**Background**
Fabrication shops that weld repeat batches of frames and brackets cannot find enough welders. They need a floor-standing six-axis arc welding robot arm. They run the robot and pay for its repairs, so lost hours and spare parts count as much as the price. It is a middle-priced product, and about 200 are made a year.

**Goals**
- Carry 6 kg of torch and bracket, with the centre of mass up to 60 mm in front of the tool face and 60 mm off its axis.
- Reach 1,470 mm from the base's turning axis to the wrist centre.
- Turn at 115°/s or more on the three main axes and 270°/s on the three wrist axes.
- Swing at least 150° each way at the base, bend the torch 100° each way and spin it 270° each way.
- Return to a taught point within 0.1 mm.
- Hold still when the power fails.
- If control is lost, stop the three main axes mechanically, with no motor or main casting broken.
- Let the owner's fitters change any motor or worn part on site with hand tools and a hoist.

**Constraints**
- Mass up to 250 kg, lifted by sling.
- Foot within a 550 mm circle, on existing stands with six M16 anchors on a 425 mm circle.
- Tool face to ISO 9409-1-40-4-M6.
- A 6 kg wire feeder rides on the arm, on two M8 screws 125 mm apart.
- A separate cabinet feeds 220 V servo motors through plug-in cables.
- Welding smoke, grinding dust and spatter, 5 to 45 °C.
- The maker has machining, gear cutting, sheet metal, welding and painting. Suppliers offer castings, forgings, extrusions, mouldings, heat treatment and drive components.

The designer's answer:

**What loads the arm**

The worst pose is level and fully stretched. I estimate 25 kg for the upper arm, 16 for the elbow, 31 for the forearm with its motors, and 3 for the hand. With feeder and torch, the shoulder holds (25×0.3 + 16×0.64 + 6×0.66 + 31×0.74 + 3×1.25 + 6×1.37) × 9.81 ≈ 555 N m. This figure decides where the motors go.

**Keeping weight back from the torch**

The shoulder stands 270 mm ahead of axis 1. The upper arm is 635 long and the forearm 565, which gives 1,470.

| Choice | Taken | Alternative | Why it loses |
|---|---|---|---|
| Wrist motors | behind the elbow, turning with the forearm | at the wrist | two motors of 3.7 kg moved 0.82 m forward add 59 N m at the shoulder, and put bodies 90 square and 175 long beside the seam |
| Drive to the wrist | two parallel shafts, 104 apart | nested tubes | needs hollow gearing and nested bearings; the shafts are plain bar |
| Elbow motor | low in the upper arm, with a belt | on the elbow axis | 3.7 kg × 0.455 m adds 17 N m, and the motor stands where the cables loop |
| Shoulder motor | 2 kW, no balancer | 1.5 kW, as on axis 1 | gives 505 N m rated, below 555 |
| Main links | castings | welded boxes | curved shells, seats and bosses would take many pieces and welds on each of 200 arms a year |

The upper arm stands on one side of the forearm, so the elbow can fold 146° either way. The offset load twists the arm. A cover on 21 M6 screws, a dowel and a diamond pin closes its channel into a box.

**Six drives**

| Axis | Holding load, N m | Motor × ratio, N m | Allowed rated / peak, N m | Speed, °/s (motor rpm) |
|---|---|---|---|---|
| 1 | none | 4.8 × 121 = 581 | 505 / 1,200 | 148 (2,985) |
| 2 | 555 | 6.4 × 121 = 774 | 600 / 1,500 | 130 (2,620) |
| 3 | 96 | 2.4 × 108 = 259 | 218 / 600 | 165 (2,970) |
| 4 | 12 | 2.4 × 60 = 144 | 78 / 110 | 300 (3,000) |
| 5 | 12 | 2.4 × 80 = 192 | 24 / 51 | 300 (4,000) |
| 6 | 4 | 2.4 × 50 = 120 | 16 / 34 | 400 (3,330) |

Axes 1 to 3 use cycloidal reducers, whose own output bearings carry the tipping moment. Axes 1 and 2 use the same type of reducer and motor adapter; axes 3 to 6 use the same type of motor. That keeps the owner's spares few. The drives limit the current of axes 4 to 6 to what their gearing bears.

Axis 4 runs through an 11:1 gearbox and gears of 22, 41 and 120 teeth. The forearm is its own spindle, in bearings of 140 and 130 bore. At 110 N m the teeth carry 110/0.09 = 1,220 N, and the idler's two small bearings carry twice that. They set the limit.

Axes 5 and 6 use mitre gears and strain wave reducers. Bending the wrist also turns train 6, so the controller takes that motion off.

**Stops that bend before castings break**

Axis 1 ends on a soft steel pin with a polyurethane jacket. I estimate 17 kN over 15 mm, or 255 J. With the arm stretched at full speed, the masses above bring about 270 J, and the turret and rotor add to that, so this stop falls short. Before release it needs a thicker pin, sized for all of that with the motor still driving and tried at full speed, and castings that bear its higher force. On axis 2, buffers meet soft steel bolts, which are changed after a full-speed overrun. Axis 3 has buffers alone.

**Pieces and how they are made**

| Pieces | Material | Process and what it asks |
|---|---|---|
| Base, turret | ductile iron | sand cast, then machined; no arm motor lifts them, so stiffness can come before weight |
| Upper arm, cover, elbow housing, forearm, wrist fork | aluminium A356 | sand cast with 1.5° basic draft and 2.5 mm of stock on seats |
| Hand, gearbox housing, drum bracket | aluminium 6061-T6 | milled from block |
| Adapters, front ring, motor plate, cable drum, caps, bend sleeve, bearing spacers | aluminium 6061-T6 | turned and drilled |
| Gear cover, drum plate, clamps | aluminium 6061-T6 | laser cut, then drilled or milled |
| Shafts, couplings, bevel and hand sleeves, bearing carrier, idler pin, small spacers and washer, stop bolts, tool flange | steel C45 | turned; running seats ground where needed |
| Pinion, idler, roll gear | 42CrMo4 | tempered first, hobbed last, so no quench distorts the teeth |
| Seal sleeve | 16MnCr5 | turned, case-hardened, ground |
| Connector panel, hatch, belt plate, loop bracket | mild steel S235 | laser cut |
| Reference plates | stainless 304 | laser cut |
| Spool cores and dividers; drum cover | acetal; aluminium 5052-H32 | laser cut |
| Battery board | FR4 | circuit board |

Motors, reducers, gearbox, mitre gears, belt, pulleys, bearings, seals, buffers and sockets are bought.

**Cables through turning joints**

Each motor has one hybrid cable with a plug. The cables loop round the column in the base; those that go further up the arm hang in free loops beside axes 2 and 3. Grips at both ends keep movement inside each loop. Motors 5 and 6 turn with the forearm, so their four leads coil like clock springs on a spool, each in its own layer. Two cells on a small hatch keep the encoder counts; one can be changed while the other holds.

**Building and repairing it**

Assembly rises from the base: reducer 1, turret, motor 1, the shoulder drive, then the upper arm. The forearm, elbow and wrist are built on the bench and hung on with eight M8. The carrier, belt, harness and covers follow. Paired 5 mm holes take a gauge, or on axis 5 a pin, to zero each axis.

Motors 1 and 2 come out with their input gears, leaving the reducers in place. Motor 3 needs the arm cover off and the belt slackened. Motors 5 and 6 are the slow ones, because the spool comes off layer by layer first. The arm must be held before a motor leaves, since its brake goes with it. A loose prop can slip and drop the arm on the fitter, so for motors 2 and 3 the hoist must carry it in two slings on one hook, both taut. White stripes of paint mark their places: round the upper arm below the elbow's buffers, inside the cables' loop, and round the forearm 300 mm ahead of axis 3. One sling would not do: with the upper arm 20° back and the forearm level, the weight lies about 70 mm behind axis 2 but the forearm's sling 80 mm ahead of it, so the arm could fall backward. The upper arm's sling then holds it, provided the hook hangs over the weight, since two slings on one hook pull straight up below it. For motor 3 they go on once the cover is off and before the belt is slackened, because its brake holds the elbow through the belt. Before release both must be tried under load, also with an arm that leans back.

**Check against the brief**

| Target | Verdict |
|---|---|
| 6 kg payload | to be tested; axis 2 holds an estimated 555 of 600 N m, the tightest drive |
| Reach 1,470 mm | met: 270 + 635 + 565 |
| Speeds | met by gearing: 130°/s at the slowest main axis, 300°/s at the slowest wrist axis |
| Ranges | met: base ±170°, bend ±115°, spin ±300° |
| Return within 0.1 mm | to be tested: an estimated 3 arcmin of play in axis 4 could move a torch 178 mm off its axis by 178 × 0.00087 = 0.155 mm. So the controller brings axis 4 to a taught point from the same side every time; from the other side it first runs 0.1° past, twice the play. The weight on the axis is the same there each time, so the same tooth flanks bear and the 0.155 mm drops out. What the other axes leave must be measured before release |
| Holds without power | met: shoulder brake 8 × 121 = 968 N m against 555, and the other brakes also exceed their loads |
| Mechanical stops | axis 1 not met: its stop takes 255 J, and the arm stretched at full speed brings 270 J and more; axes 2 and 3 to be tested |
| On-site repair | to be tested; motors 5 and 6 take longest |
| Up to 250 kg, sling | estimated 200 kg, to be weighed; three M12 eye-bolt holes |
| Foot and anchors | met: 490 mm across, six 18 mm holes on 425 |
| Tool face | met for the screws, pin and recess of ISO 9409-1-40-4-M6: four M6 on 40, a 6 mm pin hole, 25 mm across and 6 deep. Not met outside: the flange is 82 across where the standard has 50 h8. It must be redrawn with that register, unless the buyer, still to be asked, centres every torch in the recess |
| Feeder | met: two M8 bosses 125 apart; its 6 kg is in the shoulder load |
| 220 V, plug-in | met: two sockets on the base |
| Smoke, dust, spatter, heat | to be tested; lip seals guard the roll bearings at both ends |
| Middle price | not costed; to be worked out for 200 a year before release |

Changes needed before release are not yet in the model: it still has the axis 1 pin and castings that fall short, the 82 mm tool flange and the weak spots below. Nor does it show the painted stripes for the slings.

Some weak spots stay open. Axes 4 and 6 have no hard stop, so their cables and tool hoses rely on the controller; each axis needs a stop, or a limit switch that cuts its drive without the controller. The axis 5 buffers are meant to take the energy of hand and torch, but the rotor's is left to the drive and brake. Whether reducer 5 bears it when both fail must be worked out, and longer buffers fitted if it does not. A few edges in corners of the forearm and turret are still square, and must be rounded before the patterns are made.

design.py (build123d, millimetres) builds the pieces and their assembly, and ends with product, the parts list, where each made piece names the folder of its shop programs. Part 1 of 5:

FILE: design.py
"""Six-axis arc welding robot, 6 kg payload, 1470 reach."""
import math
from collections import namedtuple
from dataclasses import dataclass
from functools import cache

from build123d import *


# ---------------------------------------------------------------- axes and pose
SHOULDER_X, SHOULDER_Z = -270, 575
ARM_L, FORE_L, HAND_L = 635, 565, 108  # shoulder to elbow, elbow to wrist centre, wrist centre to flange
LEAN, TILT, ROLL, BEND = 1.5, 9.5, 38, 65  # upper arm back, forearm down, axis 4, axis 5
TURN_RANGE, ARM_FORWARD, ARM_BACK, ELBOW_RANGE, ROLL_RANGE, BEND_RANGE, SPIN_RANGE = 170, 145, 50, 146, 180, 115, 300
ARM_OVERRUN, OVERRUN = 2, 3  # degrees from the end of a range to its buffer: axis 2, axis 3
PAYLOAD = 6

# ---------------------------------------------------------------- shop standards
DRAFT, STOCK, BLEND = 1.5, 2.5, 4  # castings: degrees, metal left to machine, and fillets
PLAY, WIDE_PLAY, PRESS, SEAT_FIT, LEAD = 0.04, 0.15, 0.04, 0.01, 0.5  # pilots, pilots over 140, press fits, bearing seats, lead-in chamfers
PIN_PRESS, PIN_SLIP, SLIDING_SEAT = 0.03, 0.03, 0.01  # shank u6 of a locating pin in its H7 hole; hole of a cover that lifts off its pins; seat H6 of an outer ring that stands still
EDGE_BREAK, RIM_CHAMFER = 0.4, 1  # on the cut edges that a hand meets, and on the turned rims of the castings
ZERO_D, ZERO_DEPTH = 5, 5  # a pair of reamed holes lines up at the zero of each axis, and a gauge with two pins bridges it
PITCH = {3: 0.5, 4: 0.7, 5: 0.8, 6: 1, 8: 1.25, 12: 1.75, 16: 1.5, 23: 1}
CLEARANCE = {3: 3.4, 4: 4.5, 5: 5.5, 6: 6.6, 8: 9, 12: 13.5, 16: 18}
COUNTERBORE = {4: 8, 5: 10, 6: 11, 8: 14, 12: 20}
HEAD = {3: (5.5, 2.5), 4: (7, 3), 5: (8.5, 4), 6: (10, 5), 8: (13, 6), 12: (18, 10)}  # ISO 4762: head, key
BUTTON, COUNTERSUNK = (4, 7.6, 2.2, 2.5), (5, 11.2, 3.1, 3)  # ISO 7380 M4 and ISO 10642 M5: thread, head, height, key
KEY_W, KEY_L, KEY_SEAT, KEY_WAY = 5, 16, 3, 2.3  # DIN 6885 for a shaft of 14

# ---------------------------------------------------------------- bought units
Servo = namedtuple("Servo", "frame length flange pilot pcd screw shaft shaft_l key end_screw terminal cover_step")
TURN_MOTOR = Servo(115, 215, 12, 110, 130, 8, 22, 45, 6, 6, 13, 0)
SHOULDER_MOTOR = Servo(124, 268, 12, 110, 130, 8, 22, 45, 6, 6, 10, 5)
ARM_MOTOR = Servo(90, 175, 10, 80, 100, 6, 14, 30, KEY_W, 5, 0, 0)
PILOT_H, MOTOR_NECK, MOTOR_END, MOTOR_TAPS, MOTOR_RIBS = 3, 22, 46, 72, 4
END_COVER, SEAM, TERMINAL_W = 28, 0.8, 56
SOCKET_D, SOCKET_OUT, SOCKET_L, PLUG_L, PLUG_THREAD, PLUG_GRIP = 34, 19, 74, 60, 23, 10
OUTLET_AT, OUTLET_D, OUTLET_L = 34, 22, 26  # of the angled plug

# two-stage cycloidal reducers, from the flange's seat; z points to the input side
Cycloid = namedtuple("Cycloid", "flange flange_t pcd screws screw spigot up down out face out_pcd out_screws out_screw bore")
MAIN = Cycloid(186, 20, 171, 12, 8, 156, 18, 48, 130, 52, 98, 8, 12, 38)
ELBOW = Cycloid(133, 16, 123, 12, 5, 113, 14, 44, 94, 48, 72, 8, 8, 26)
MAIN_RATIO, ELBOW_RATIO, ROLL_RATIO, BEND_RATIO, SPIN_RATIO = 121, 108, 11, 80, 50
INPUT_D, INPUT_TOP, INPUT_SEAT, INPUT_TIP, INPUT_WEB = 35, 62, 24, -10, 10
ELBOW_INPUT_D, ELBOW_INPUT_Y = 24, (106, 128, 150)  # tip, shaft end, mouth

Ring = namedtuple("Ring", "bore d width")  # bearings and seals
SPINDLE_BEARING, REAR_BEARING, ELBOW_BEARING, IDLER_BEARING = Ring(140, 175, 18), Ring(130, 165, 18), Ring(15, 35, 11), Ring(10, 22, 6)
PINION_BEARING, SHAFT_BEARING, CROSS_BEARING, NOSE_BEARING, HAND_BEARING = Ring(12, 24, 6), Ring(15, 24, 5), Ring(8, 16, 5), Ring(10, 19, 5), Ring(30, 42, 7)
INPUT_SEAL, ELBOW_SEAL, FRONT_SEAL, REAR_SEAL = Ring(35, 52, 7), Ring(14, 24, 7), Ring(150, 180, 12), Ring(140, 160, 10)
SHIM, SPACER_SHIM, SPINDLE_SHIM = Ring(8, 10, 0.5), Ring(20, 23.8, 0.5), Ring(130.2, 140, 0.5)  # picked at assembly, from 0.1 to 1 in steps of 0.05
CIRCLIP = Ring(29.6, 37, 1.5)
WASHER, HEAD_WASHER, HUB_WASHER, EARTH_WASHER = Ring(6.4, 12, 1.6), Ring(8.4, 16, 1.6), Ring(13, 24, 2.5), Ring(4.3, 8, 0.5)
STOP_PIN_D, STOP_PIN_L, STOP_PIN_IN, STOP_JACKET = 20, 80, 30, Ring(19.5, 28, 25)  # polyurethane, stretched on a soft steel pin, which bends 15 mm at 17 kN and so takes 250 J
GREASE_PLUG, VENT_PLUG, GREASE_WAY = 6, 5, 3  # a plug is as long as its thread is wide, and tightens in the thread's run-out
NIPPLE_THREAD, NIPPLE_HEX, NIPPLE_HEAD = 5.5, (7, 3), ((3, 0), (2.45, 1.4), (2.45, 2.8), (3.25, 3.8), (3.25, 4.9), (1.6, 7.5))  # DIN 71412 A M6
O_CORD, O_GROOVE, O_DEPTH, O_RING_Z, CARRIER_O_RING, OUTPUT_O_RING = 2, 2.8, 1.5, 6, 48, 50

CABLES, CABLE_GAP = (13, 13, 12, 10, 10, 10), 0.3  # the hybrid cables of motors 1 to 6
LEAD_D = 4.5  # cables 5 and 6 each hold two screened leads, one for power and brake and one for the encoder
Bush = namedtuple("Bush", "hole length cables")  # slit rubber bushes with a hole for each cable; a clamp of two halves squeezes the head of each
DECK_BUSH, LOOP_BUSH, ARM_BUSH = Bush(42, 30, CABLES), Bush(32, 13, CABLES[2:]), Bush(32, 10, CABLES[3:])
BUSH_COLLAR, CLAMP_SQUEEZE, CLAMP_T, CLAMP_WALL, CLAMP_EAR, CLAMP_GAP, CLAMP_EDGE, CLAMP_SCREW = 1.5, 1, 12, 11, 10, 1, 5.5, 4
NUT = Ring(4, 7, 2.2)  # DIN 562 M4, square
GLAND_THREAD, GLAND_THREAD_L, GLAND_FLATS, GLAND_NUTS, GLAND_H = 16, 7, 19, ((0, 5), (8, 17)), 23  # M16 x 1.5
Clip = namedtuple("Clip", "d screw_x end run arc cables")  # rubber-lined P-clips for M6, a size under their bundles so that they grip
BASE_CLIP, ARM_CLIP = Clip(35, 26.5, 34, 11.4, 308, CABLES), Clip(20, 19, 26.5, 8.3, 298, CABLES[3:])
GUIDE_CLIP, MOTOR_CLIP = Clip(18, 18, 25.5, 7.85, 296, CABLES[4:]), Clip(12, 15, 22.5, 6.25, 288, CABLES[2:3])
CLIP_W, CLIP_WIDE, CLIP_T, CLIP_LINER, CLIP_BEND, CLIP_HOLE, CLIP_LEGS = 15, 17.4, 1, 1.8, 1.5, 6.4, 2.2
TERMINAL, TERMINAL_BARREL, TERMINAL_NECK = Ring(4.3, 8, 0.8), Ring(2.4, 4, 4.8), 6
Buffer = namedtuple("Buffer", "d height stud stud_l")
ARM_BUFFER, SMALL_BUFFER, WRIST_BUFFER = Buffer(30, 25, 8, 10), Buffer(25, 20, 6, 10), Buffer(25, 17, 6, 8)  # polyurethane, 90 Shore A
BELT_PITCH, BELT_W, BELT_BACK, BELT_LAND, BELT_TOOTH = 5, 15, 1.2, 0.57, ((0.6, 1.9), (1.4, 0.9), (1.5, 0))  # HTD 5M
PULLEY_TEETH, PULLEY_HUB, PULLEY_FLANGE, PULLEY_L, PULLEY_GROOVE = 28, (32, 8), (48, 1.5), 28, (3.25, 2.16)
MITRE_TEETH, MITRE_MODULE, MITRE_HUB, MITRE_SCREW = 20, 1, 15, 4
MITRE_KEY_W, MITRE_KEY_L, MITRE_KEY_SEAT = 2, 8, 1.2  # DIN 6885 for a shaft of 8
MITRE_FLAT, MITRE_FLAT_L = 0.6, 5  # under the set screw, so that its mark does not jam the gear when a shim is changed
MITRE_FRONT, MITRE_KEY_AT, MITRE_SCREW_AT, MITRE_BACK, MITRE_BACKLASH = 8, 14, 15.5, 20, 0.08  # from the apex; their play lies ahead of the reducers
GEARBOX_FLANGE, GEARBOX_PCD, GEARBOX_SPIGOT, GEARBOX_BODY, GEARBOX_T, GEARBOX_L, GEARBOX_CORE = 76, 66, 50, 56, 7, 35, 30
Wave = namedtuple("Wave", "pitch_d generator")  # strain wave gears: the size is the pitch diameter in tenths of an inch
BEND_WAVE, SPIN_WAVE, GENERATOR_W, GENERATOR_HUB, PIN_D, PIN_L = Wave(50.8, 48.3), Wave(43.2, 41), 6, (18, 6), 3, 18
BEND_D, BEND_PCD, BEND_FLOOR, BEND_RING, BEND_INNER, BEND_REGISTER = 90, 82, 13, 12, 74, 3  # flat strain wave unit, size 20
SPIN_BODY, SPIN_DEPTH, SPIN_PCD, SPIN_T, SPIN_OUT, SPIN_FACE, SPIN_OUT_PCD, SPIN_CUP = 60, 20, 70, 8, 58, 14, 50, 25  # strain wave unit, size 17, whose circular spline is its body
HAN_L, HAN_W, HAN_H, HAN_T, HAN_BACK, HAN_CUT, HAN_HOLES = 113, 43, 29, 5, 14, (35, 86), (32, 103)  # Han 16 B bulkhead housing
LEVER_W, LEVER_T, LEVER_PIVOT, LEVER_BAR, LEVER_D = 57, 5, (28, 16), (64, 30), 9  # its two locking levers

# ---------------------------------------------------------------- base
DRUM_D, DRUM_WALL, BASE_H, FLOOR_T = 380, 8, 338, 12
FOOT_D, FOOT_T, FOOT_FILLET, ANCHOR_PCD, ANCHORS, FOOT_DOWEL = 490, 22, 3, 425, 6, 12
# It is lifted by a sling of three legs, 3 m high, with axis 2 right back and the forearm upright: two eye bolts DIN 580 M12 go into the foot, and one into
# the top of the barrel, 200 above the centre of mass
LIFTING_R, LIFTING_ANGLES, EYE_Y, EYE_SEAT, EYE_BOSS = 228, (-50, 50), 62, (30, 3), 18.5  # a ring turns 11 clear of the drum
COLUMN_FOOT, COLUMN_D, COLUMN_WALL, COLUMN_TOP, COLUMN_PLATE, COLUMN_SPOT, RECESS = 200, 152, 9, 287, 20, 2, 3
SUMP_D, SUMP_DEPTH, DRAIN_Z = 44, 11, 280  # old grease of reducer 1 runs out behind the battery hatch
PANEL_W, PANEL_H, PANEL_T, PANEL_Y, PANEL_Z, PANEL_RIM = 146, 268, 5, 198, 176, 16  # far side
HAN_PITCH, BOARD_UP, EARTH_X, BASE_POST = 78, 86, -34, (-48, 112, 88)  # the post on the column carries the clip of all six cables
HATCH_UP, HATCH_GAP, HATCH_BAR, HATCH_EDGE = 43, 1, 24, 6  # the joint between the connector panel and the battery hatch, on a bar across the opening
PARTING_SEAM = (4, 0.6, 32, 304)  # down the drum: width, height, from, to
BOARD_W, BOARD_H, BOARD_T, BOARD_HOLES, BOARD_HOLE, STANDOFF_L = 56, 96, 1.6, (46, 86), 3.2, 12
BATTERY_PLUG, CELL_X, CELL_Y, CELL_PEGS, PEG_HOLE = (14, 32), 10.5, 14, ((6, -2.75), (-6, -49.25)), 2.65  # two AA holders
STOP_R, STOP_W, STOP_TIP, STOP_Z, STOP_BOSS = 164, 20, 154, (246, 290, 308), 44  # the lug in the drum that ends axis 1
MARK_Z = (311, 12)  # zero holes in drum and turret

# ---------------------------------------------------------------- turret, from its underside
TURRET_Z, TURRET_WALL, TURRET_EDGE = 340, 9, 5
DISC_D, DISC_T, DISH_D, DECK = 384, 25, 312, (22, 34)
BARREL_D, BARREL_BORE, FAR_BORE = 238, 208, 200
SIDE_Y, MOUTH_Y, FAR_Y = 150, 128, 82
SLOPE_R, SLOPE_FROM, SLOPE_TO = 1400, 34, 51  # the back, a hollow arc from the barrel down to the disc
HEEL, HEEL_FROM, FLARE_Z = (-190, 21), 258, 125
SCOOP_X, SCOOP_D, KERB_D, KERB_Z, BOSS_D = 12, 256, 348, 48, 192
TURN_SEAT, SHOULDER_SEAT, SEAT_T, SPOT = 25, 10, 27, 2  # the two adapters' seats
DECK_WAY, SCOOP_WAY, SCOOP_WAY_D, FAR_WAY = (104, -76), (-84, 78), 50, (-158, 138)  # cable ways
DECK_SEAT, FAR_SEAT = 52, 86  # of the cable clamps
PAD_X, PAD_W, PAD_Z = (116, 176), 84, 54
CLAMP_AT, CLAMP_HOLES = (-123, 126), (58, 84)  # for the hose clamp on the near wall
# A buffer of axis 2 meets a bolt of unhardened C45, which bends in an overrun at full speed and stops the arm before any motor is touched; the bolt is then changed
BOLT_D, BOLT_IN, BOLT_HEAD, BOLT_Y, BOLT_FACE, BOLT_FLAT = 22, 40, 39, (118, 149), 12, (1, 10)
BOLT_BOSS, BOLT_BOSS_Y, BOLT_SCREW_Y, BOLT_RIB = 42, 96, 88, (14, 50)
HORN, HORN_Y = ((-20, 152), (22, 130), (0, 84), (-42, 106)), 186  # carries the far reference plate
ADAPTER_T, ADAPTER_D, ADAPTER_L, ADAPTER_ROOM, ADAPTER_SEAL, GREASE_R = 26, 150, 69, (100, 40), 50, 68
PLATE_T, GAUGE_HOLE = 3, 6
TURRET_PLATE, LONG_PLATE, BULGE_PLATE, SHORT_PLATE = (54, 80, 64), (30, 104, 84), (20, 60, 44), (20, 40, 26)  # width, length, screws apart

# ---------------------------------------------------------------- upper arm, from axis 2; y as in the robot
ARM_FOOT_R, ARM_WAIST, ARM_HEAD_R, ARM_WALL = 89, (57, 570), 76, 7
HUB_Y, HUB_FLOOR, STEP_Y, STEP_Z, NEAR_Y, RIM_Y = 85, 106, 116, 118, 150, 232
BUFFER_Y, BUFFER_Z, LONG_PLATE_AT, BULGE_PLATE_AT = 134, 86, (176, 26), (190, 158)
BELT_MOTOR_Z, BELT_MOTOR_Y, WINDOW, LEDGE, BULGE_X, BULGE_H = 180, 180, (100, 112), 22, 94, 70
BELT_PLATE, BELT_SCREWS, BELT_SLACKEN, BELT_TIGHTEN, PULLEY_Y = (100, 166, 8), (74, 134), 12, 4, 190  # the belt goes over the flanges with motor 3 slid in by 7
POCKET_Y, POSTS, POST_D = 171, ((21, 197, 78), (21, 187, 300)), 20  # floor of motor 3's pocket, and the posts of the cable clips
FOOT_WAY_Y, FOOT_PAD, COVER_WAY, CABLE_SLOT = 190, 60, (39, 369), 11  # cables go in under the hub, and out through the cover
MOTOR_CLIP_AT, MOTOR_WAY_Z, MOTOR_WAY_SLANT, MOTOR_WAY_D = (41, 104), 70, 40, 14  # motor 3's cable comes out of the arm beside the hub
RIB_Z, RIB_Y, RIB_T = (270, 366, 462), 168, 6
COVER_PITCH, COVER_BOSS_D, COVER_DOWEL_Z, COVER_DOWEL_D = 80, 16, (46, 526), 6  # the cover closes the arm's section against twist
COVER_T, COVER_WALL, COVER_THIN, COVER_STEP = 20, 5, 10, (400, 440)
HEAD_RECESS, HEAD_FLOOR, CARRIER_PILOT, CARRIER_D, CARRIER_T, CARRIER_L, CARRIER_PCD = 2, 166, 54, 96, 10, 31, 84
CARRIER_END, CARRIER_SEAL, CARRIER_SHOULDER, BEARING_GAP, CARRIER_PORT_R = -13.7, -6.5, -4, 10, 21
ELBOW_STOP_R, ELBOW_STOP_Y, ELBOW_BUFFER_Y, STOP_RIB_T = 91, 119, 133, 12

# ---------------------------------------------------------------- elbow housing, from axis 3; x to the rear
HOUSING_D, HOUSING_WALL, HOUSING_FRONT, CONE_X, HOUSING_END, CONE_D = 196, 9, -112, 62, 97, 224
FRONT_BEARING_X, REAR_BEARING_X, SHOULDER_BORE, REAR_SHOULDER_BORE, GEAR_ROOM = -96, 58, 164, 154, 188
SPINDLE_SEAT, REAR_SEAT, IDLER_SEAT = SPINDLE_BEARING.d - PRESS, REAR_BEARING.d - PRESS, IDLER_BEARING.d - SEAT_FIT
NECK_D, NECK_Y, NECK_SEAT, NECK_BORE = 148, 146, 104, 138
FEEDER_X, FEEDER_Y, FEEDER_Z, FEEDER_D = (-83, 42), -40, 102, 38
LOBE_W, LOBE_Z, LOBE_FRONT, LOBE_CLIP = 100, -197, (60, 70), (80, -164)
LOOP_R, LOOP_CLIPS, LOOP_T, LOOP_LEG = 195, (160, 255), 5, (8, 28)  # the cables cross the upper arm's plane ahead of its head, where the arm never comes, even with a buffer squeezed
LOOP_LUG_Y, LOOP_LUG_Z, LOOP_SCREWS, BELLY_CLIP = (100, 116), 9, (-103, -85), (-48, 62, -84)
MODULE, PINION_TEETH, IDLER_TEETH, WHEEL_TEETH, GEAR_X, GEAR_W = 1.5, 22, 41, 120, 80, 15
BACKLASH = 0.03  # off each tooth; the flanks are hobbed last, in steel tempered to 30 HRC, where a gear grinder would finish hardened ones
PINION_WASHER_D, PINION_WASHER_T = 19, 3.5
ECCENTRIC, GEARBOX_TRAVEL = 0.15, 0.4  # the idler's pin sets the first mesh, and a jack screw under the gearbox the second
IDLER_Z = -MODULE * (WHEEL_TEETH + IDLER_TEETH) / 2
PINION_Z = IDLER_Z - MODULE * (IDLER_TEETH + PINION_TEETH) / 2
GEAR_FLOOR, IDLER_PIN_X, IDLER_JOURNAL, IDLER_LIP, IDLER_SPACER_D, IDLER_SCREW_X = 78, (70, 108.5), 9, 1.5, 13.5, 62.3
GEAR_COVER_D, GEAR_COVER_T, GEAR_COVER_PCD, TONGUE_W, GEAR_ADAPTER_L = 230, 12, 202, 98, 41
GEAR_COVER_END = HOUSING_END + GEAR_COVER_T
ROLL_MOTOR_X = GEAR_COVER_END + GEAR_ADAPTER_L

# ---------------------------------------------------------------- forearm, from axis 3; z along axis 5
WRIST_NECK = 141
JOINT_X = WRIST_NECK - FORE_L
TUBE_W, TUBE_H, TUBE_R, TUBE_WALL = 104, 142, 12, 6
JOINT_W, JOINT_H, JOINT_R, JOINT_T, JOINT_WINDOW = 136, 160, 60, 14, (64, 56)
JOINT_LAND, JOINT_SCREW_Y, JOINT_SCREW_Z, JOINT_DOWEL_Y = 53, 60, (-27, -14, 14, 27), 46
BULGE_D, BULGE_L, COLLAR_D, COLLAR_X = 52, 78, 184, (-121, -113)
SPINDLE_BORE, SPINDLE_WEB, SPINDLE_HOLE, SPINDLE_PCD, SHAFT_Z, SHAFT_HOLE = 124, 46, 50, 110, 52, 20
SPINDLE_RELIEF, SEAL_SLEEVE_BORE, FUNNEL_D, FUNNEL_L = 138, 142, 44, 12
WHEEL_BORE, WHEEL_COLLAR = 70, 150
RING_D, RING_X, RING_BORE, RING_FLOOR = 234, (111, 167), 196, 8
MOTOR_PLATE_D, MOTOR_PLATE_T, MOTOR_PLATE_PCD, WRIST_MOTOR_X = 224, 12, 210, 165
COUPLING_D, COUPLING_X, COUPLING_SCREW_X, SHAFT_END = 26, (113, 158), 124, 134
SPOOL_D, DRUM_PLATE_T, DRUM_WAY = 208, 8, 51
REEL_D, REEL_X, REEL_WALL, REEL_BACK, REEL_HOLE, CORE_SCREWS = 224, (341, 376), 7, 3, 36, (36, 50)
CORE_D, CORE_T, DIVIDER_T, LAYERS, CORE_RAMP, LEAD_WAY, LEAD_WAY_W, LIP_R = 114, 5, 1.5, 4, 110, (-60, 5), 6, 36
BRACKET_W, BRACKET_T, SADDLE_Z, SADDLE_SCREW = 88, 6, -134, (369, 38)
REEL_SPOT, REEL_SPOT_DEPTH = 6, 2.2  # the drill starts square on the drum's round wall, under the saddle
GUIDE_W, GUIDE_R, GUIDE_T, GUIDE_Z, GUIDE_END, GUIDE_H, GUIDE_CORNER = 20, 32, 4, -142, 66, 30, 7.5
GUIDE_CLIP_Y, ROLL_ZERO = 76, 230

# ---------------------------------------------------------------- wrist, from its centre
BALL_D, BALL_BLEND, SLOT_W, SLOT_X, SLOT_R = 168, 24, 66, 80, 11
THROAT, FORK_COLLAR = (30, 104, 148, 48), 20  # the neck where it leaves the ball: x, width, height, radius; and its full end, which holds the threads
FORK_POCKET_X, FORK_PAD = 96, (72, 132, 24, 81)  # pad: from, to, width, height
CAP_D, CAP_SEAT, CAP_PCD, CAP_HEADS, CAP_ROOM = 76, 67, 62, 72.5, 19
NIPPLE_AT, NIPPLE_SPOT, NIPPLE_SUNK, WRIST_BUFFER_Y, BEND_ZERO_X = (50, -13, 71), 10, 5, 36.5, -45
BEND_SLEEVE_D, SLEEVE_D, SLEEVE_BORE, SLEEVE_FLOOR, SLEEVE_T = 52, 36, 26, 39, 3  # the wave generator of axis 5 goes in through the wider bore
NOSE_END, NOSE_LIP, NOSE_BORE, LIP_BORE, PINION_HOLE, PINION_SEAT, PINION_SPACER_D = 24, 1.5, 16, 13, 22.5, 28, 14.5
BARREL_R, HAND_W, HAND_NECK_D, HAND_NECK, HAND_SHOULDER, HAND_ROOM, HAND_SLEEVE_D, HAND_FILLET = 52, 64, 80, 84, 54, 38, 22, 12
CROSS_D, CROSS_COLLAR, HAND_SHAFT_COLLAR, DRIVE_D, SPACER_BORE, HAND_FLOOR, HAND_POCKET = 8, (12, 3), (10.5, 2), 16, 20, 50, 50
CROSS_SEAT, HAND_SEAT, HAND_COLLAR = CROSS_BEARING.d + SLIDING_SEAT, HAND_BEARING.d - PRESS / 2, (44, 48, 0.2)  # collar: bore, diameter, gap to reducer 6
FLANGE_D, FLANGE_SKIRT, FLANGE_RELIEF, FLANGE_DOWEL, SPIN_ZERO = 82, 78, 30, 4, (62, 102)
FLANGE_PCD, FLANGE_RECESS, FLANGE_PIN = 40, (25, 6), 6  # ISO 9409-1-40-4-M6

# ---------------------------------------------------------------- frames
TO_X, TO_Y, TO_NEAR, FLIP = Rot(0, 90, 0), Rot(-90, 0, 0), Rot(90, 0, 0), Rot(180, 0, 0)  # turn z to +x, +y, -y, -z
AT_TURRET = Pos(0, 0, TURRET_Z)
AT_SHOULDER = Pos(SHOULDER_X, 0, SHOULDER_Z)
AT_ARM = AT_SHOULDER * Rot(0, LEAN, 0)
AT_HEAD = AT_ARM * Pos(0, 0, ARM_L)
AT_ELBOW = AT_HEAD * Rot(0, -LEAN - TILT, 0)
AT_FOREARM = AT_ELBOW * Rot(ROLL, 0, 0)
AT_WRIST = AT_FOREARM * Pos(-FORE_L, 0, 0)
AT_HAND = AT_WRIST * Rot(0, 0, BEND)
TO_TOOL, QUARTER = Rot(0, -90, 0), Rot(0, 0, 90)
AT_TOOL = AT_HAND * TO_TOOL
SHOULDER_H = SHOULDER_Z - TURRET_Z
WEB_Y = SHOULDER_SEAT - SEAT_T
UP = (Align.CENTER, Align.CENTER, Align.MIN)


# ================================================================ modelling aids
def polar(r, degrees):
    return r * math.cos(math.radians(degrees)), r * math.sin(math.radians(degrees))


def circle(frame, pcd, count, start=0):
    """Places on a bolt circle."""
    return [frame * Rot(0, 0, start + 360 * k / count) * Pos(pcd / 2, 0, 0) for k in range(count)]


def grid(frame, across, along):
    """Places at the corners of a rectangle."""
    return [frame * Pos(i * across / 2, j * along / 2, 0) for i, j in ((1, 1), (-1, 1), (-1, -1), (1, -1))]


def chamfered(profile):
    """Corners (r, z) of a half section; a third number chamfers that corner."""
    out = []
    for before, here, after in zip(profile[-1:] + profile, profile, profile[1:] + profile[:1]):
        if len(here) == 2:
            out.append(here)
            continue
        for other in (before, after):
            share = here[2] / math.dist(here[:2], other[:2])
            out.append((here[0] + (other[0] - here[0]) * share, here[1] + (other[1] - here[1]) * share))
    return out


def half_section(profile, axis=Axis.Z):
    """The sketch to revolve about z, or about x."""
    return Face(Wire.make_polygon([(r, 0, z) if axis == Axis.Z else (z, 0, r) for r, z in chamfered(profile)]))


def outline(points, plane=Plane.XY):
    face = Face(Wire.make_polygon([(x, y, 0) for x, y in points]))
    return plane * (face if face.normal_at().Z > 0 else -face)


def tube(bore, d, start, end, edge=0):
    """Half section of a plain ring."""
    return [(r, z, edge) if edge and r else (r, z) for r, z in ((bore / 2, start), (d / 2, start), (d / 2, end), (bore / 2, end))]


def rim_chamfer(d, face, way):
    """Half section of what a chamfer takes off a rim of this diameter, whose face looks along the axis (1) or against it (-1)."""
    return [(d / 2 - RIM_CHAMFER, face), (d / 2 + RIM_CHAMFER, face), (d / 2 + RIM_CHAMFER, face - 2 * way * RIM_CHAMFER)]


def rod(start, way, d, length, taper=0):
    """A round boss or core, which narrows by a draft angle."""
    plane = Plane(start, z_dir=way)
    return Solid.make_cone(d / 2, d / 2 - length * math.tan(math.radians(taper)), length, plane) if taper else Solid.make_cylinder(d / 2, length, plane)


def y_plane(y):
    """A sketch plane across y, with x and z as its axes; it extrudes toward -y."""
    return Plane.XZ.offset(-y)


@dataclass
class Holes:
    """A pattern of like holes. Each place lies at the mouth, with z pointing out of the metal."""
    places: list
    d: float
    depth: float
    through: bool = True
    thread: int = 0
    tapped: float = 0
    sink: float = 0
    sunk: float = 0
    reamed: bool = False
    cone: float = 0

    def cutter(self):
        profile = [(0, 0)] + ([(self.sink / 2, 0), (self.sink / 2, -self.sunk)] if self.sunk else [])
        if self.thread:
            profile += [(self.thread / 2, -self.sunk), (self.thread / 2, -self.tapped)]
        if self.cone:
            profile.append((self.cone / 2, 0))
        if self.tapped < self.depth:
            profile += [(self.d / 2, (self.d - self.cone) / 2 if self.cone else -(self.tapped or self.sunk)), (self.d / 2, -self.depth)]
        profile.append((0, -self.depth - (0 if self.through else 0.3 * self.d)))
        return Solid.revolve(half_section(profile), 360, Axis.Z)

    def seats(self, frame=Location(), above=0):
        """Where the heads of the screws bear."""
        return [frame * place * Pos(0, 0, above - self.sunk) for place in self.places]


def tapped(places, thread, length, through=False, **spot_face):
    core = round(thread - PITCH[thread] + 0.01, 1)
    return Holes(places, core, length if through else length + 3 * PITCH[thread], through, thread, length, **spot_face)


def plugged(places, depth, through=True, **spot_face):
    return Holes(places, GREASE_PLUG - PITCH[GREASE_PLUG], depth, through, thread=GREASE_PLUG, tapped=spot_face.get("sunk", 0) + GREASE_PLUG + 1.5 * PITCH[GREASE_PLUG], **spot_face)


def clear(places, screw, depth, sunk=0):
    return Holes(places, CLEARANCE[screw], depth, sink=COUNTERBORE[screw] if sunk else 0, sunk=sunk)


def reamed(places, d, depth, through=False):
    return Holes(places, d, depth, through, reamed=True)


def zero_hole(place):
    return reamed([place], ZERO_D, ZERO_DEPTH)


def drill(*patterns):
    """Cuts hole patterns into the part that is being built."""
    for holes in patterns:
        cutter = holes.cutter()
        add([cutter.moved(place) for place in holes.places], mode=Mode.SUBTRACT)


def turned(profile, *patterns):
    """A piece that is one revolved section with its holes."""
    with BuildPart() as piece:
        revolve(half_section(profile), Axis.Z)
        drill(*patterns)
    return piece.part


def stepped_bore(*steps):
    """What a bore takes out: (diameter, mouth, floor) for each step, with a lead-in at each mouth."""
    profile = [(0, steps[0][1])]
    for d, mouth, floor in steps:
        profile += [(d / 2 + LEAD, mouth), (d / 2, mouth - LEAD), (d / 2, floor)]
    return Solid.revolve(half_section(profile + [(0, steps[-1][2])]), 360, Axis.Z)


def keyway(shaft, width, start, end):
    """The keyway of a hub, toward +x."""
    return Solid.make_box(shaft / 2 + {MITRE_KEY_W: 1, KEY_W: KEY_WAY, TURN_MOTOR.key: 2.8}[width], width, end - start, Plane((0, -width / 2, start)))


def key_seat(shaft, middle, width=KEY_W, length=KEY_L, depth=KEY_SEAT):
    """The sketch of a key's seat on the +x side of a shaft."""
    with BuildSketch(Plane((shaft / 2 - depth, 0, middle), x_dir=(0, 0, 1), z_dir=(1, 0, 0))) as seat:
        SlotOverall(length, width)
    return seat.sketch


def flank(teeth, module, radius, backlash):
    """Half the angle that an involute tooth of 20 degrees covers at a radius."""
    pitch, pressure = module * teeth / 2, math.radians(20)
    roll = math.acos(min(1, pitch * math.cos(pressure) / radius))
    return (math.pi * module / 2 - backlash) / (2 * pitch) + math.tan(pressure) - pressure - math.tan(roll) + roll


def gear_outline(teeth, z):
    """The outline of a spur gear, with a tooth on +x."""
    pitch = MODULE * teeth / 2
    root, tip = pitch - 1.25 * MODULE, pitch + MODULE
    start = max(root, pitch * math.cos(math.radians(20)))
    edges = []
    for k in range(teeth):
        def at(r, side, k=k):
            return Vector(*polar(r, 360 * k / teeth + side * math.degrees(flank(teeth, MODULE, r, BACKLASH))), z)
        for side in (-1, 1):
            edges.append(Edge.make_three_point_arc(at(start, side), at((start + tip) / 2, side), at(tip, side)))
            if start > root:
                edges.append(Edge.make_line(at(root, side), at(start, side)))
        edges += [Edge.make_three_point_arc(at(tip, -1), at(tip, 0), at(tip, 1)), Edge.make_line(at(root, 1), at(root, -1, k + 1))]
    return Wire(edges)


def clamp_radius(bush):
    return bush.hole / 2 + BUSH_COLLAR - CLAMP_SQUEEZE / 2 + CLAMP_WALL


def clamp_taps(seat, bush, depth=10, through=False):
    return tapped(circle(seat, 2 * (clamp_radius(bush) - CLAMP_EDGE), 2, 90), CLAMP_SCREW, depth, through)


# ================================================================ base
PANEL = Pos(0, PANEL_Y, PANEL_Z) * TO_Y
PANEL_SPAN, HATCH_SPAN = (HATCH_GAP / 2 - HATCH_UP, PANEL_H / 2), (-PANEL_H / 2, -HATCH_GAP / 2 - HATCH_UP)  # downward from the middle of their seat
PANEL_SCREWS, HATCH_SCREWS = [[Pos(side * (PANEL_W - PANEL_RIM) / 2, y, 0) for side in (-1, 1) for y in rows]
                              for rows in ((PANEL_SPAN[0] + HATCH_EDGE, HAN_PITCH / 2, (PANEL_H - PANEL_RIM) / 2), (HATCH_SPAN[1] - HATCH_EDGE, (PANEL_RIM - PANEL_H) / 2))]
COLUMN_UNDER, COLUMN_RIM = COLUMN_TOP - COLUMN_PLATE - COLUMN_SPOT, COLUMN_TOP + RECESS
OUTPUT_SCREWS, O_RING_SEAT = circle(Location(), MAIN.out_pcd, MAIN.out_screws, 22.5), OUTPUT_O_RING + 2 * O_CORD
ANCHOR_HOLES = clear(circle(Location(FLIP), ANCHOR_PCD, ANCHORS), 16, FOOT_T)
FOOT_DOWELS = reamed(circle(Pos(0, 0, FOOT_T), ANCHOR_PCD, 2, 30), FOOT_DOWEL, FOOT_T, True)
LIFTING_TAPS = tapped([Pos(*polar(LIFTING_R, a), FOOT_T) for a in LIFTING_ANGLES], 12, FOOT_T, True)
COLUMN_HOLES = Holes([Pos(0, 0, COLUMN_UNDER) * p * FLIP for p in OUTPUT_SCREWS], CLEARANCE[MAIN.out_screw], COLUMN_TOP - COLUMN_UNDER, sink=HUB_WASHER.d + 1, sunk=COLUMN_SPOT)
COLUMN_DRAIN = plugged([Pos(0, COLUMN_D / 2 + 1, DRAIN_Z) * TO_Y], (COLUMN_D - SUMP_D) / 2 + 2)
PANEL_TAPS, BASE_POST_TAP = tapped([PANEL * p for p in PANEL_SCREWS + HATCH_SCREWS], 5, 11), tapped([Pos(BASE_POST) * TO_Y], 6, 10)
BASE_MARK = zero_hole(Pos(DRUM_D / 2, 0, MARK_Z[0]) * TO_X)
BASE_HOLES = [ANCHOR_HOLES, FOOT_DOWELS, LIFTING_TAPS, COLUMN_HOLES, COLUMN_DRAIN, PANEL_TAPS, BASE_POST_TAP, BASE_MARK]


@cache
def base_body():
    """The drum with its foot and the boss for the connector panel."""
    with BuildPart() as body:
        revolve(half_section([(0, 0), (FOOT_D / 2, 0), (FOOT_D / 2, FOOT_T), (DRUM_D / 2, FOOT_T, FOOT_FILLET), (DRUM_D / 2, BASE_H), (0, BASE_H)]), Axis.Z)
        with BuildSketch(Plane(PANEL)):
            RectangleRounded(PANEL_W + 2, PANEL_H + 2, 8)
        extrude(amount=-PANEL_W / 4, taper=-2 * DRAFT)
        width, height, start, end = PARTING_SEAM
        for side in (-1, 1):
            with BuildSketch(Plane((side * (DRUM_D / 2 - 0.1), 0, (start + end) / 2), x_dir=(0, 0, 1), z_dir=(side, 0, 0))):
                SlotOverall(end - start, width)
            extrude(amount=height + 0.1, taper=65)
    return body.part


@cache
def base_room(stock=0):
    """The ring-shaped room in which the cables loop, less the stop lug and the clip's post."""
    inside = DRUM_D / 2 - DRUM_WALL
    with BuildPart() as room:
        revolve(half_section([(0, COLUMN_TOP - SUMP_DEPTH), (SUMP_D / 2, COLUMN_TOP - SUMP_DEPTH), (SUMP_D / 2, COLUMN_RIM + stock), (COLUMN_D / 2, COLUMN_RIM + stock),
                              (COLUMN_FOOT / 2, FLOOR_T, 5), (inside, FLOOR_T, 5), (inside, BASE_H), (0, BASE_H)]), Axis.Z)
        add(rod(BASE_POST, (0, -1, 0), POST_D + 6, BASE_POST[1] / 2, -2 * DRAFT), mode=Mode.SUBTRACT)
        lug = [(inside + 2, STOP_Z[0]), (inside + 2, STOP_Z[2]), (STOP_TIP, STOP_Z[2]), (STOP_TIP, STOP_Z[1])]
        extrude(outline(lug, Plane.XZ), amount=STOP_W / 2, both=True, mode=Mode.SUBTRACT)
        with BuildSketch(Plane(PANEL)):
            RectangleRounded(PANEL_W - 2 * PANEL_RIM, PANEL_H - 2 * PANEL_RIM, 6)
        extrude(amount=-PANEL_W / 4, taper=DRAFT)
        with Locations(PANEL * Pos(0, -HATCH_UP, -DRUM_WALL)):
            Box(PANEL_W, HATCH_BAR, DRUM_WALL, align=UP, mode=Mode.SUBTRACT)
    return room.part


def column_room():
    return turned([(0, 0), (COLUMN_FOOT / 2 - COLUMN_WALL, 0), (COLUMN_D / 2 - COLUMN_WALL, COLUMN_UNDER, 4), (0, COLUMN_UNDER)])


COLUMN_SEAT = [(MAIN.out / 2 + LEAD, COLUMN_RIM), (MAIN.out / 2, COLUMN_RIM - LEAD), (MAIN.out / 2, COLUMN_TOP), (O_RING_SEAT / 2, COLUMN_TOP), (O_RING_SEAT / 2, COLUMN_TOP - O_DEPTH)]


def make_base():
    with BuildPart() as base:
        add(base_body())
        add([base_room(), column_room()], mode=Mode.SUBTRACT)
        revolve(half_section([(0, COLUMN_RIM), *COLUMN_SEAT, (0, COLUMN_TOP - O_DEPTH)]), Axis.Z, mode=Mode.SUBTRACT)  # centres and seals reducer 1
        for rim in ((FOOT_D, 0, -1), (FOOT_D, FOOT_T, 1), (DRUM_D, BASE_H, 1)):
            revolve(half_section(rim_chamfer(*rim)), Axis.Z, mode=Mode.SUBTRACT)
        drill(*BASE_HOLES)
    return base.part


# ================================================================ turret
TURN_SEAT_AT = Pos(0, 0, TURN_SEAT) * FLIP
SHOULDER_SEAT_AT = Pos(SHOULDER_X, SHOULDER_SEAT, SHOULDER_H) * TO_Y
HORN_TOP = Pos((HORN[0][0] + HORN[1][0]) / 2, 0, (HORN[0][1] + HORN[1][1]) / 2) * Rot(0, math.degrees(math.atan2(HORN[0][1] - HORN[1][1], HORN[1][0] - HORN[0][0])), 0)
HORN_PLATE_AT = HORN_TOP * Rot(-DRAFT, 0, 0) * Pos(0, HORN_Y - SHORT_PLATE[1] / 2 - 2, 0)
TURRET_PLATE_AT = Pos(sum(PAD_X) / 2, 0, PAD_Z)


def plate_screws(frame, plate):
    return [frame * Pos(0, side * plate[2] / 2, 0) for side in (-1, 1)]


TURN_HOLES, SHOULDER_HOLES = [clear(circle(seat * FLIP * Pos(0, 0, SEAT_T), MAIN.pcd, MAIN.screws, 15), MAIN.screw, SEAT_T, SPOT) for seat in (TURN_SEAT_AT, SHOULDER_SEAT_AT)]
STOP_HOLE = Holes([Pos(-STOP_R, 0, 0) * FLIP], STOP_PIN_D, DECK[1], sink=STOP_JACKET.d + 2, sunk=1.5, reamed=True)
STOP_TAP = tapped([Pos(-DISC_D / 2, 0, DISC_T / 2) * TO_TOOL], 6, DISC_D / 2 - STOP_R - STOP_PIN_D / 2 + 0.5, True)
EYE_TAP = tapped([Pos(SHOULDER_X, EYE_Y, SHOULDER_H + BARREL_D / 2)], 12, EYE_BOSS, True, sink=EYE_SEAT[0], sunk=EYE_SEAT[1])
TURRET_MARK = zero_hole(Pos(DISC_D / 2, 0, MARK_Z[1]) * TO_X)
BARREL_MARK = zero_hole(Pos(SHOULDER_X, FAR_Y - TURRET_WALL / 2, SHOULDER_H) * Pos((FAR_Y - TURRET_WALL / 2) * math.tan(math.radians(DRAFT)) - BARREL_D / 2 - 0.1, 0, 0) * TO_TOOL)
TURRET_PLATE_TAPS = tapped(plate_screws(TURRET_PLATE_AT, TURRET_PLATE), 4, 9)
HORN_TAPS = tapped(plate_screws(HORN_PLATE_AT, SHORT_PLATE), 4, 9)
CLAMP_TAPS = tapped(grid(Pos(CLAMP_AT[0], -SIDE_Y, CLAMP_AT[1]) * TO_NEAR, *CLAMP_HOLES), 6, TURRET_WALL + 6, True)
DECK_CLAMP_AT, FAR_CLAMP_AT = Pos(*DECK_WAY, DECK_SEAT) * Rot(0, 0, 45), Pos(FAR_WAY[0], FAR_SEAT, FAR_WAY[1]) * TO_Y * Rot(0, 0, -20)
TURRET_CLAMPS = [(DECK_CLAMP_AT, DECK_BUSH), (FAR_CLAMP_AT, LOOP_BUSH)]
CABLE_CLAMP_TAPS = [clamp_taps(DECK_CLAMP_AT, DECK_BUSH), clamp_taps(FAR_CLAMP_AT, LOOP_BUSH, LOOP_BUSH.length, True)]
TURRET_HOLES = [TURN_HOLES, SHOULDER_HOLES, STOP_HOLE, STOP_TAP, EYE_TAP, TURRET_MARK, BARREL_MARK, TURRET_PLATE_TAPS, HORN_TAPS, CLAMP_TAPS, *CABLE_CLAMP_TAPS]


def turret_side(y, wall):
    """The turret seen along axis 2, as its draft leaves it at y: barrel, sloping back and heel."""
    less = wall + abs(y) * math.tan(math.radians(DRAFT))
    r, axis = BARREL_D / 2 - less, Vector(SHOULDER_X, SHOULDER_H)
    centre = axis + polar(BARREL_D / 2 + SLOPE_R, SLOPE_FROM)
    top, middle, foot = [centre - polar(SLOPE_R + less, a) for a in (SLOPE_FROM, (SLOPE_FROM + SLOPE_TO) / 2, SLOPE_TO)]
    under = axis + polar(r, HEEL_FROM)
    with BuildSketch(y_plane(y)) as side:
        with BuildLine():
            ThreePointArc(top, axis - (r, 0), under)
            Polyline(under, (HEEL[0] + less / 2, HEEL[1] + less), (-DISH_D / 4, foot.Y), foot)
            ThreePointArc(foot, middle, top)
        make_face()
    return side.sketch


@cache
def turret_wedge(wall=0):
    with BuildPart() as wedge:
        loft([turret_side(y, wall) for y in (-DISC_D / 2, 0, DISC_D / 2)], ruled=True)
        split(bisect_by=Plane.XY.offset(DECK[1] if wall else DISC_T / 2))
    return wedge.part


def turret_plan(wall=0):
    """The two side walls, seen from above."""
    front, rear = SHOULDER_X - BARREL_D, DISC_D / 2
    return outline([(front, wall - MOUTH_Y + 10), (-100, wall - SIDE_Y), (rear, wall - SIDE_Y), (rear, SIDE_Y - wall), (-40, SIDE_Y - wall), (-130, FAR_Y - wall), (front, FAR_Y - wall)])


def stop_bolts():
    """The places of the two stop bolts of axis 2: z runs along y, and x points at the buffer."""
    walls = [Pos(SHOULDER_X, 0, SHOULDER_H) * Rot(0, side * (travel + ARM_OVERRUN), 0) * arm_side(BUFFER_Y, BUFFER_Z, side) for travel, side in ((ARM_BACK, 1), (ARM_FORWARD, -1))]
    bolts = [((wall * Pos(0, 0, ARM_BUFFER.height + BOLT_FACE)).position, wall.z_axis.direction) for wall in walls]
    return [Location(Plane((at.X, 0, at.Z), x_dir=(-out.X, 0, -out.Z), z_dir=(0, 1, 0))) for at, out in bolts]


def stop_bolt_holes():
    """Their seats, and the taps of the screws that lock them."""
    return [reamed([p * Pos(0, 0, BOLT_BOSS_Y) for p in stop_bolts()], BOLT_D, BOLT_IN + 1),
            tapped([p * Rot(0, 0, side * 90) * Pos(BOLT_BOSS / 2 + LEAD, 0, BOLT_SCREW_Y) * TO_X for p, side in zip(stop_bolts(), (1, -1))], 6, (BOLT_BOSS - BOLT_D) / 2 + 1, True)]


def deck_boss():
    return rod((0, 0, STOCK), (0, 0, -1), 2 * clamp_radius(DECK_BUSH), DECK_SEAT + STOCK - DECK[0]).moved(DECK_CLAMP_AT)


@cache
def turret_body():
    with BuildPart() as bracket:
        add(turret_wedge())
        extrude(turret_plan(), amount=2 * SHOULDER_H, mode=Mode.INTERSECT)
        near = [e for f in bracket.faces().filter_by(GeomType.PLANE) if f.normal_at().Y < -0.7 for e in f.edges()]
        fillet([e for e in near if e.center().Z > DISC_T and near.count(e) == 1], TURRET_EDGE)
    with BuildPart() as flare:  # the side walls spread to the disc
        add(turret_wedge())
        revolve(half_section([(0, 0), (DISC_D / 2 - 3, 0), (DISC_D / 2 - 3, DISC_T), (SIDE_Y - 4, FLARE_Z), (0, FLARE_Z)]), Axis.Z, mode=Mode.INTERSECT)
    with BuildPart() as body:
        revolve(half_section([(0, 0), (DISH_D / 2, 0), (DISC_D / 2, 2), (DISC_D / 2, DISC_T - 2, 2), (KERB_D / 2 + 3, DISC_T + 2), (KERB_D / 2 - 2, KERB_Z - 3, 2),
                              (0, KERB_Z + 8)]), Axis.Z)
        add([bracket.part, flare.part, rod((0, 0, DECK[1]), (0, 0, 1), BOSS_D + 6, TURN_SEAT + SEAT_T - DECK[1])])
        with BuildSketch(Plane.XZ):  # pad of the reference plate
            with Locations((sum(PAD_X) / 2, PAD_Z + STOCK)):
                Rectangle(PAD_X[1] - PAD_X[0], PAD_Z - DISC_T + 2 * STOCK, align=(Align.CENTER, Align.MAX))
        extrude(amount=PAD_W / 2, both=True, taper=DRAFT)
        add([rod((0, 0, BOLT_BOSS_Y), (0, 0, -1), BOLT_BOSS, BOLT_BOSS_Y, -DRAFT).moved(p) for p in stop_bolts()])
        add(rod((0, 0, STOCK), (0, 0, -1), 2 * clamp_radius(LOOP_BUSH) + 2, LOOP_BUSH.length, -2 * DRAFT).moved(FAR_CLAMP_AT))
        add(deck_boss())
        extrude(outline(HORN, Plane.XZ), amount=-HORN_Y, taper=DRAFT)
    return body.part


@cache
def turret_scoop():
    """The round scoop for motor 1, down to the deck."""
    with BuildPart() as scoop:
        with Locations((SCOOP_X, 0, DECK[1])):
            Cone(SCOOP_D / 2 - 3, SCOOP_D / 2 + 3, SHOULDER_H, align=UP)
        fillet(scoop.edges().sort_by(Axis.Z)[0], 5)
        add([rod((0, 0, 0), (0, 0, 1), BOSS_D + 4, TURN_SEAT + SEAT_T, DRAFT), deck_boss()], mode=Mode.SUBTRACT)
        with Locations((sum(PAD_X) / 2 + SCOOP_X + 2, 0, 0)):
            Box(PAD_X[1] - PAD_X[0] + 2 * SCOOP_X, PAD_W, PAD_Z + STOCK, align=UP, mode=Mode.SUBTRACT)
    return scoop.part


def turret_mouths():
    """Both ends of the barrel."""
    inside = FAR_Y - 2 * TURRET_WALL
    return [rod((SHOULDER_X, 2 * TURRET_WALL - MOUTH_Y, SHOULDER_H), (0, -1, 0), BARREL_BORE, 70, DRAFT), rod((SHOULDER_X, inside, SHOULDER_H), (0, 1, 0), FAR_BORE, 50, DRAFT)]

@cache
def turret_room():
    """The hollow bracket, the barrel on both sides of its web, and the dish under the deck."""
    with BuildPart() as room:
        add(turret_wedge(TURRET_WALL))
        extrude(turret_plan(TURRET_WALL), amount=2 * SHOULDER_H, mode=Mode.INTERSECT)
        with Locations((-50, 0, DECK[1])):
            Box(2 * DISC_D, DISC_D, DISC_D, align=(Align.MAX, Align.CENTER, Align.MIN), mode=Mode.INTERSECT)
        with Locations((SCOOP_X, 0, DECK[0])):
            Cone(SCOOP_D / 2 - 3 + TURRET_WALL, SCOOP_D / 2 + 3 + TURRET_WALL, SHOULDER_H + DECK[1], align=UP, mode=Mode.SUBTRACT)
        add(turret_mouths())
        with BuildSketch(y_plane(SHOULDER_SEAT + STOCK)):  # web that carries reducer 2
            with Locations((SHOULDER_X, SHOULDER_H)):
                Circle(BARREL_D / 2)
                with Locations((BARREL_D / 2, 0)):
                    Rectangle(BARREL_D, ADAPTER_D)
                Circle(ADAPTER_D / 2 - STOCK, mode=Mode.SUBTRACT)
        extrude(amount=SHOULDER_SEAT + STOCK - WEB_Y, mode=Mode.SUBTRACT)
        for place in stop_bolts():  # the boss of each stop bolt goes down to a rib on the web
            add(rod((0, 0, FAR_Y), (0, 0, -1), BOLT_BOSS, FAR_Y - WEB_Y, 2 * DRAFT).moved(place), mode=Mode.SUBTRACT)
            inward = Vector(SHOULDER_X, 0, SHOULDER_H) - place.position
            with BuildSketch(Plane(place.position + (0, WEB_Y, 0), x_dir=inward, z_dir=(0, 1, 0))):
                Rectangle(*BOLT_RIB[::-1], align=(Align.MIN, Align.CENTER))
            extrude(amount=SEAT_T, mode=Mode.SUBTRACT)
        revolve(half_section([(0, 0), (DISH_D / 2, 0), (DISH_D / 2 - 1, DECK[0], 4), (ADAPTER_D / 2 - STOCK, DECK[0]), (ADAPTER_D / 2 - STOCK, KERB_Z + 8), (0, KERB_Z + 8)]), Axis.Z)
        add(turret_scoop())
        add([rod((-STOP_R, 0, 0), (0, 0, 1), STOP_BOSS, DECK[0]), rod((0, 0, -EYE_BOSS), (0, 0, 1), EYE_SEAT[0], EYE_BOSS - TURRET_EDGE).moved(EYE_TAP.places[0])], mode=Mode.SUBTRACT)
        add(rod((-SCOOP_D / 6, *SCOOP_WAY), (-1, 0, 0), SCOOP_WAY_D, SCOOP_D / 3))
    return room.part


def make_turret():
    with BuildPart() as turret:
        add(turret_body())
        add(turret_room(), mode=Mode.SUBTRACT)
        for seat in (TURN_SEAT_AT, SHOULDER_SEAT_AT):
            profile = [(0, 5), (BOSS_D / 2 - 1, 5), (BOSS_D / 2 - 1, 0), (ADAPTER_D / 2, 0, LEAD), (ADAPTER_D / 2, -SEAT_T - 1), (0, -SEAT_T - 1)]
            add(Solid.revolve(half_section(profile), 360, Axis.Z).moved(seat), mode=Mode.SUBTRACT)
        with Locations(TURRET_PLATE_AT):
            Box(PAD_X[1] - PAD_X[0] + 4, PAD_W + 4, 2 * STOCK, align=UP, mode=Mode.SUBTRACT)
        for seat, bush in TURRET_CLAMPS:
            add([rod((0, 0, 0), (0, 0, 1), 2 * clamp_radius(bush) + 4, 2 * STOCK).moved(seat), stepped_bore((bush.hole, 0, -bush.length - 1)).moved(seat)], mode=Mode.SUBTRACT)
        drill(*TURRET_HOLES, *stop_bolt_holes())
    return turret.part


BOLT_END = BOLT_BOSS_Y - BOLT_IN
STOP_BOLT = [(0, BOLT_END), ((BOLT_D - PLAY) / 2, BOLT_END, 1), ((BOLT_D - PLAY) / 2, BOLT_Y[0], 2), (BOLT_HEAD / 2, BOLT_Y[0], LEAD), (BOLT_HEAD / 2, BOLT_Y[1], 1), (0, BOLT_Y[1])]


def make_stop_bolt():
    """A screw on one of the two flats of its shank keeps its face square to the buffer."""
    with BuildPart() as bolt:
        revolve(half_section(STOP_BOLT), Axis.Z)
        with Locations((BOLT_FACE, 0, BOLT_Y[0] - 2)):
            Box(BOLT_HEAD, BOLT_HEAD, BOLT_HEAD, align=(Align.MIN, Align.CENTER, Align.MIN), mode=Mode.SUBTRACT)
        with Locations(*[(0, side * (BOLT_D - BOLT_FLAT[0]), BOLT_SCREW_Y - 1) for side in (-1, 1)]):
            Box(BOLT_D, BOLT_D, BOLT_FLAT[1], mode=Mode.SUBTRACT)
    return bolt.part


# ================================================================ upper arm
ARM_TAPER = math.degrees(math.asin(ARM_FOOT_R / math.hypot(*ARM_WAIST)) - math.atan2(*ARM_WAIST))


def arm_side(y, z, side=1):
    """A place on the rear (1) or front (-1) wall of the upper arm, with its second axis along y."""
    wall = Rot(0, -side * ARM_TAPER, 0) * Pos(side * ARM_FOOT_R, RIM_Y, z) * Rot(0, 0, -side * DRAFT)
    return wall * Pos(0, y - RIM_Y, 0) * Rot(0, side * 90, 0)


def arm_outline(y=RIM_Y, wall=0):
    """The upper arm seen along axis 2, as its draft leaves it at y."""
    less = wall + max(RIM_Y - y, 0) * math.tan(math.radians(DRAFT))
    foot = polar(ARM_FOOT_R, ARM_TAPER)
    top = (foot[0] - (ARM_L - foot[1]) * math.tan(math.radians(ARM_TAPER)), ARM_L)
    with BuildSketch(y_plane(y)) as shape:
        with BuildLine():
            ThreePointArc(foot, (0, -ARM_FOOT_R), (-foot[0], foot[1]))
            Polyline((-foot[0], foot[1]), (-top[0], top[1]), top, foot)
        make_face()
        with Locations((0, ARM_L)):
            Circle(ARM_HEAD_R)
        fillet(shape.vertices().filter_by_position(Axis.Y, ARM_L / 2, ARM_L - 1), 60)
        if less:
            offset(amount=-less)
    return shape.sketch


def on_rim(z, side):
    place = (arm_side(RIM_Y, z, side) * Pos(0, 0, -COVER_BOSS_D / 2 - 1)).position
    return place.X, place.Z


def elbow_seat(side, along=0):
    """The seat of a buffer of axis 3, square to the rib that meets it."""
    rib = Pos(0, ELBOW_BUFFER_Y, ARM_L) * Rot(0, side * (ELBOW_RANGE + OVERRUN), 0) * Pos(side * (STOP_RIB_T / 2 + SMALL_BUFFER.height), 0, ELBOW_STOP_R + along)
    return rib * Rot(0, 0, side * DRAFT) * Rot(0, -side * 90, 0)


COVER_SCREWS = [on_rim(z, side) for z in range(BUFFER_Z - COVER_PITCH, ARM_WAIST[1], COVER_PITCH) for side in (-1, 1)]
COVER_SCREWS += [polar(ARM_FOOT_R - COVER_BOSS_D / 2 - 1, a) for a in (230, 310)]
COVER_SCREWS += [(x, ARM_L + z) for x, z in [polar(ARM_HEAD_R - COVER_BOSS_D / 2 - 1, a) for a in (12, 90, 168)]]
COVER_DOWELS = [on_rim(z, -1) for z in COVER_DOWEL_Z]
COVER_BOSSES = COVER_SCREWS + COVER_DOWELS
POCKET_Z = BELT_MOTOR_Z + (BELT_SLACKEN - BELT_TIGHTEN) / 2
LONG_PLATE_ON = arm_side(*LONG_PLATE_AT)
BULGE_PLATE_ON = Pos(BULGE_X, RIM_Y, BULGE_PLATE_AT[1]) * Rot(0, 0, -DRAFT) * Pos(0, BULGE_PLATE_AT[0] - RIM_Y, 0) * TO_X
HUB_R = ARM_FOOT_R - (RIM_Y - STEP_Y) * math.tan(math.radians(DRAFT)) - 1
HUB_HOLES = Holes([Pos(0, HUB_FLOOR + STOCK, 0) * TO_Y * p for p in OUTPUT_SCREWS], CLEARANCE[MAIN.out_screw], HUB_FLOOR + STOCK - HUB_Y, sink=HUB_WASHER.d + 1, sunk=STOCK)
HUB_DRAIN = plugged([Pos(0, HUB_FLOOR + STOCK, 0) * TO_Y], HUB_FLOOR + STOCK - HUB_Y)  # old grease of reducer 2 comes out here
HEAD_HOLES = clear(circle(Pos(0, HEAD_FLOOR, ARM_L) * TO_Y, ELBOW.out_pcd, ELBOW.out_screws), ELBOW.out_screw, HEAD_FLOOR - NEAR_Y)
CARRIER_SCREWS = circle(Location(), CARRIER_PCD, 4, 22.5)
CARRIER_TAPS = tapped([Pos(0, HEAD_FLOOR, ARM_L) * TO_Y * p for p in CARRIER_SCREWS], 5, HEAD_FLOOR - NEAR_Y - HEAD_RECESS, True)
COVER_TAPS = tapped([Pos(x, RIM_Y, z) * TO_Y for x, z in COVER_SCREWS], 6, 17)
RIM_DOWEL_HOLES = reamed([Pos(x, RIM_Y, z) * TO_Y for x, z in COVER_DOWELS], COVER_DOWEL_D, 9)
BELT_TAPS = tapped(grid(Pos(0, BELT_MOTOR_Y, POCKET_Z) * TO_Y, *BELT_SCREWS), 6, 14)
BUFFER_TAPS = tapped([arm_side(BUFFER_Y, BUFFER_Z, side) for side in (-1, 1)], ARM_BUFFER.stud, 12)
ELBOW_BUFFER_TAPS = tapped([elbow_seat(side) for side in (-1, 1)], SMALL_BUFFER.stud, 12)
POST_TAPS = tapped([Pos(post) * TO_Y for post in POSTS] + [Pos(MOTOR_CLIP_AT[0], STEP_Y, MOTOR_CLIP_AT[1]) * TO_NEAR], 6, 10)
ARM_PLATE_TAPS = [tapped(plate_screws(frame, plate), 4, 10) for frame, plate in ((LONG_PLATE_ON, LONG_PLATE), (BULGE_PLATE_ON, BULGE_PLATE))]
ARM_MARKS = [zero_hole(Pos(-HUB_R, (HUB_Y + STEP_Y) / 2, 0) * TO_TOOL), zero_hole(Pos(0, RIM_Y, ARM_L + ARM_HEAD_R) * Rot(DRAFT, 0, 0) * Pos(0, HEAD_FLOOR - RIM_Y, 0))]
FOOT_CLAMP_AT = Pos(0, RIM_Y, -ARM_FOOT_R - 1) * Rot(-DRAFT, 0, 0) * Pos(0, FOOT_WAY_Y - RIM_Y, 0) * FLIP
FOOT_WAY, FOOT_CLAMP_TAPS = Holes([FOOT_CLAMP_AT], LOOP_BUSH.hole, LOOP_BUSH.length + 1), clamp_taps(FOOT_CLAMP_AT, LOOP_BUSH, LOOP_BUSH.length, True)
MOTOR_WAY_AT = Pos(MOTOR_CLIP_AT[0] + MOTOR_CLIP.screw_x, STEP_Y, MOTOR_WAY_Z) * Rot(MOTOR_WAY_SLANT, 0, 0)
MOTOR_WAY = Holes([MOTOR_WAY_AT * Pos(0, 0, MOTOR_WAY_D)], MOTOR_WAY_D, 4.5 * MOTOR_WAY_D)
ARM_HOLES = [HUB_HOLES, HUB_DRAIN, HEAD_HOLES, CARRIER_TAPS, COVER_TAPS, RIM_DOWEL_HOLES, BELT_TAPS, BUFFER_TAPS, ELBOW_BUFFER_TAPS, POST_TAPS, *ARM_PLATE_TAPS, *ARM_MARKS,
             FOOT_WAY, FOOT_CLAMP_TAPS, MOTOR_WAY]
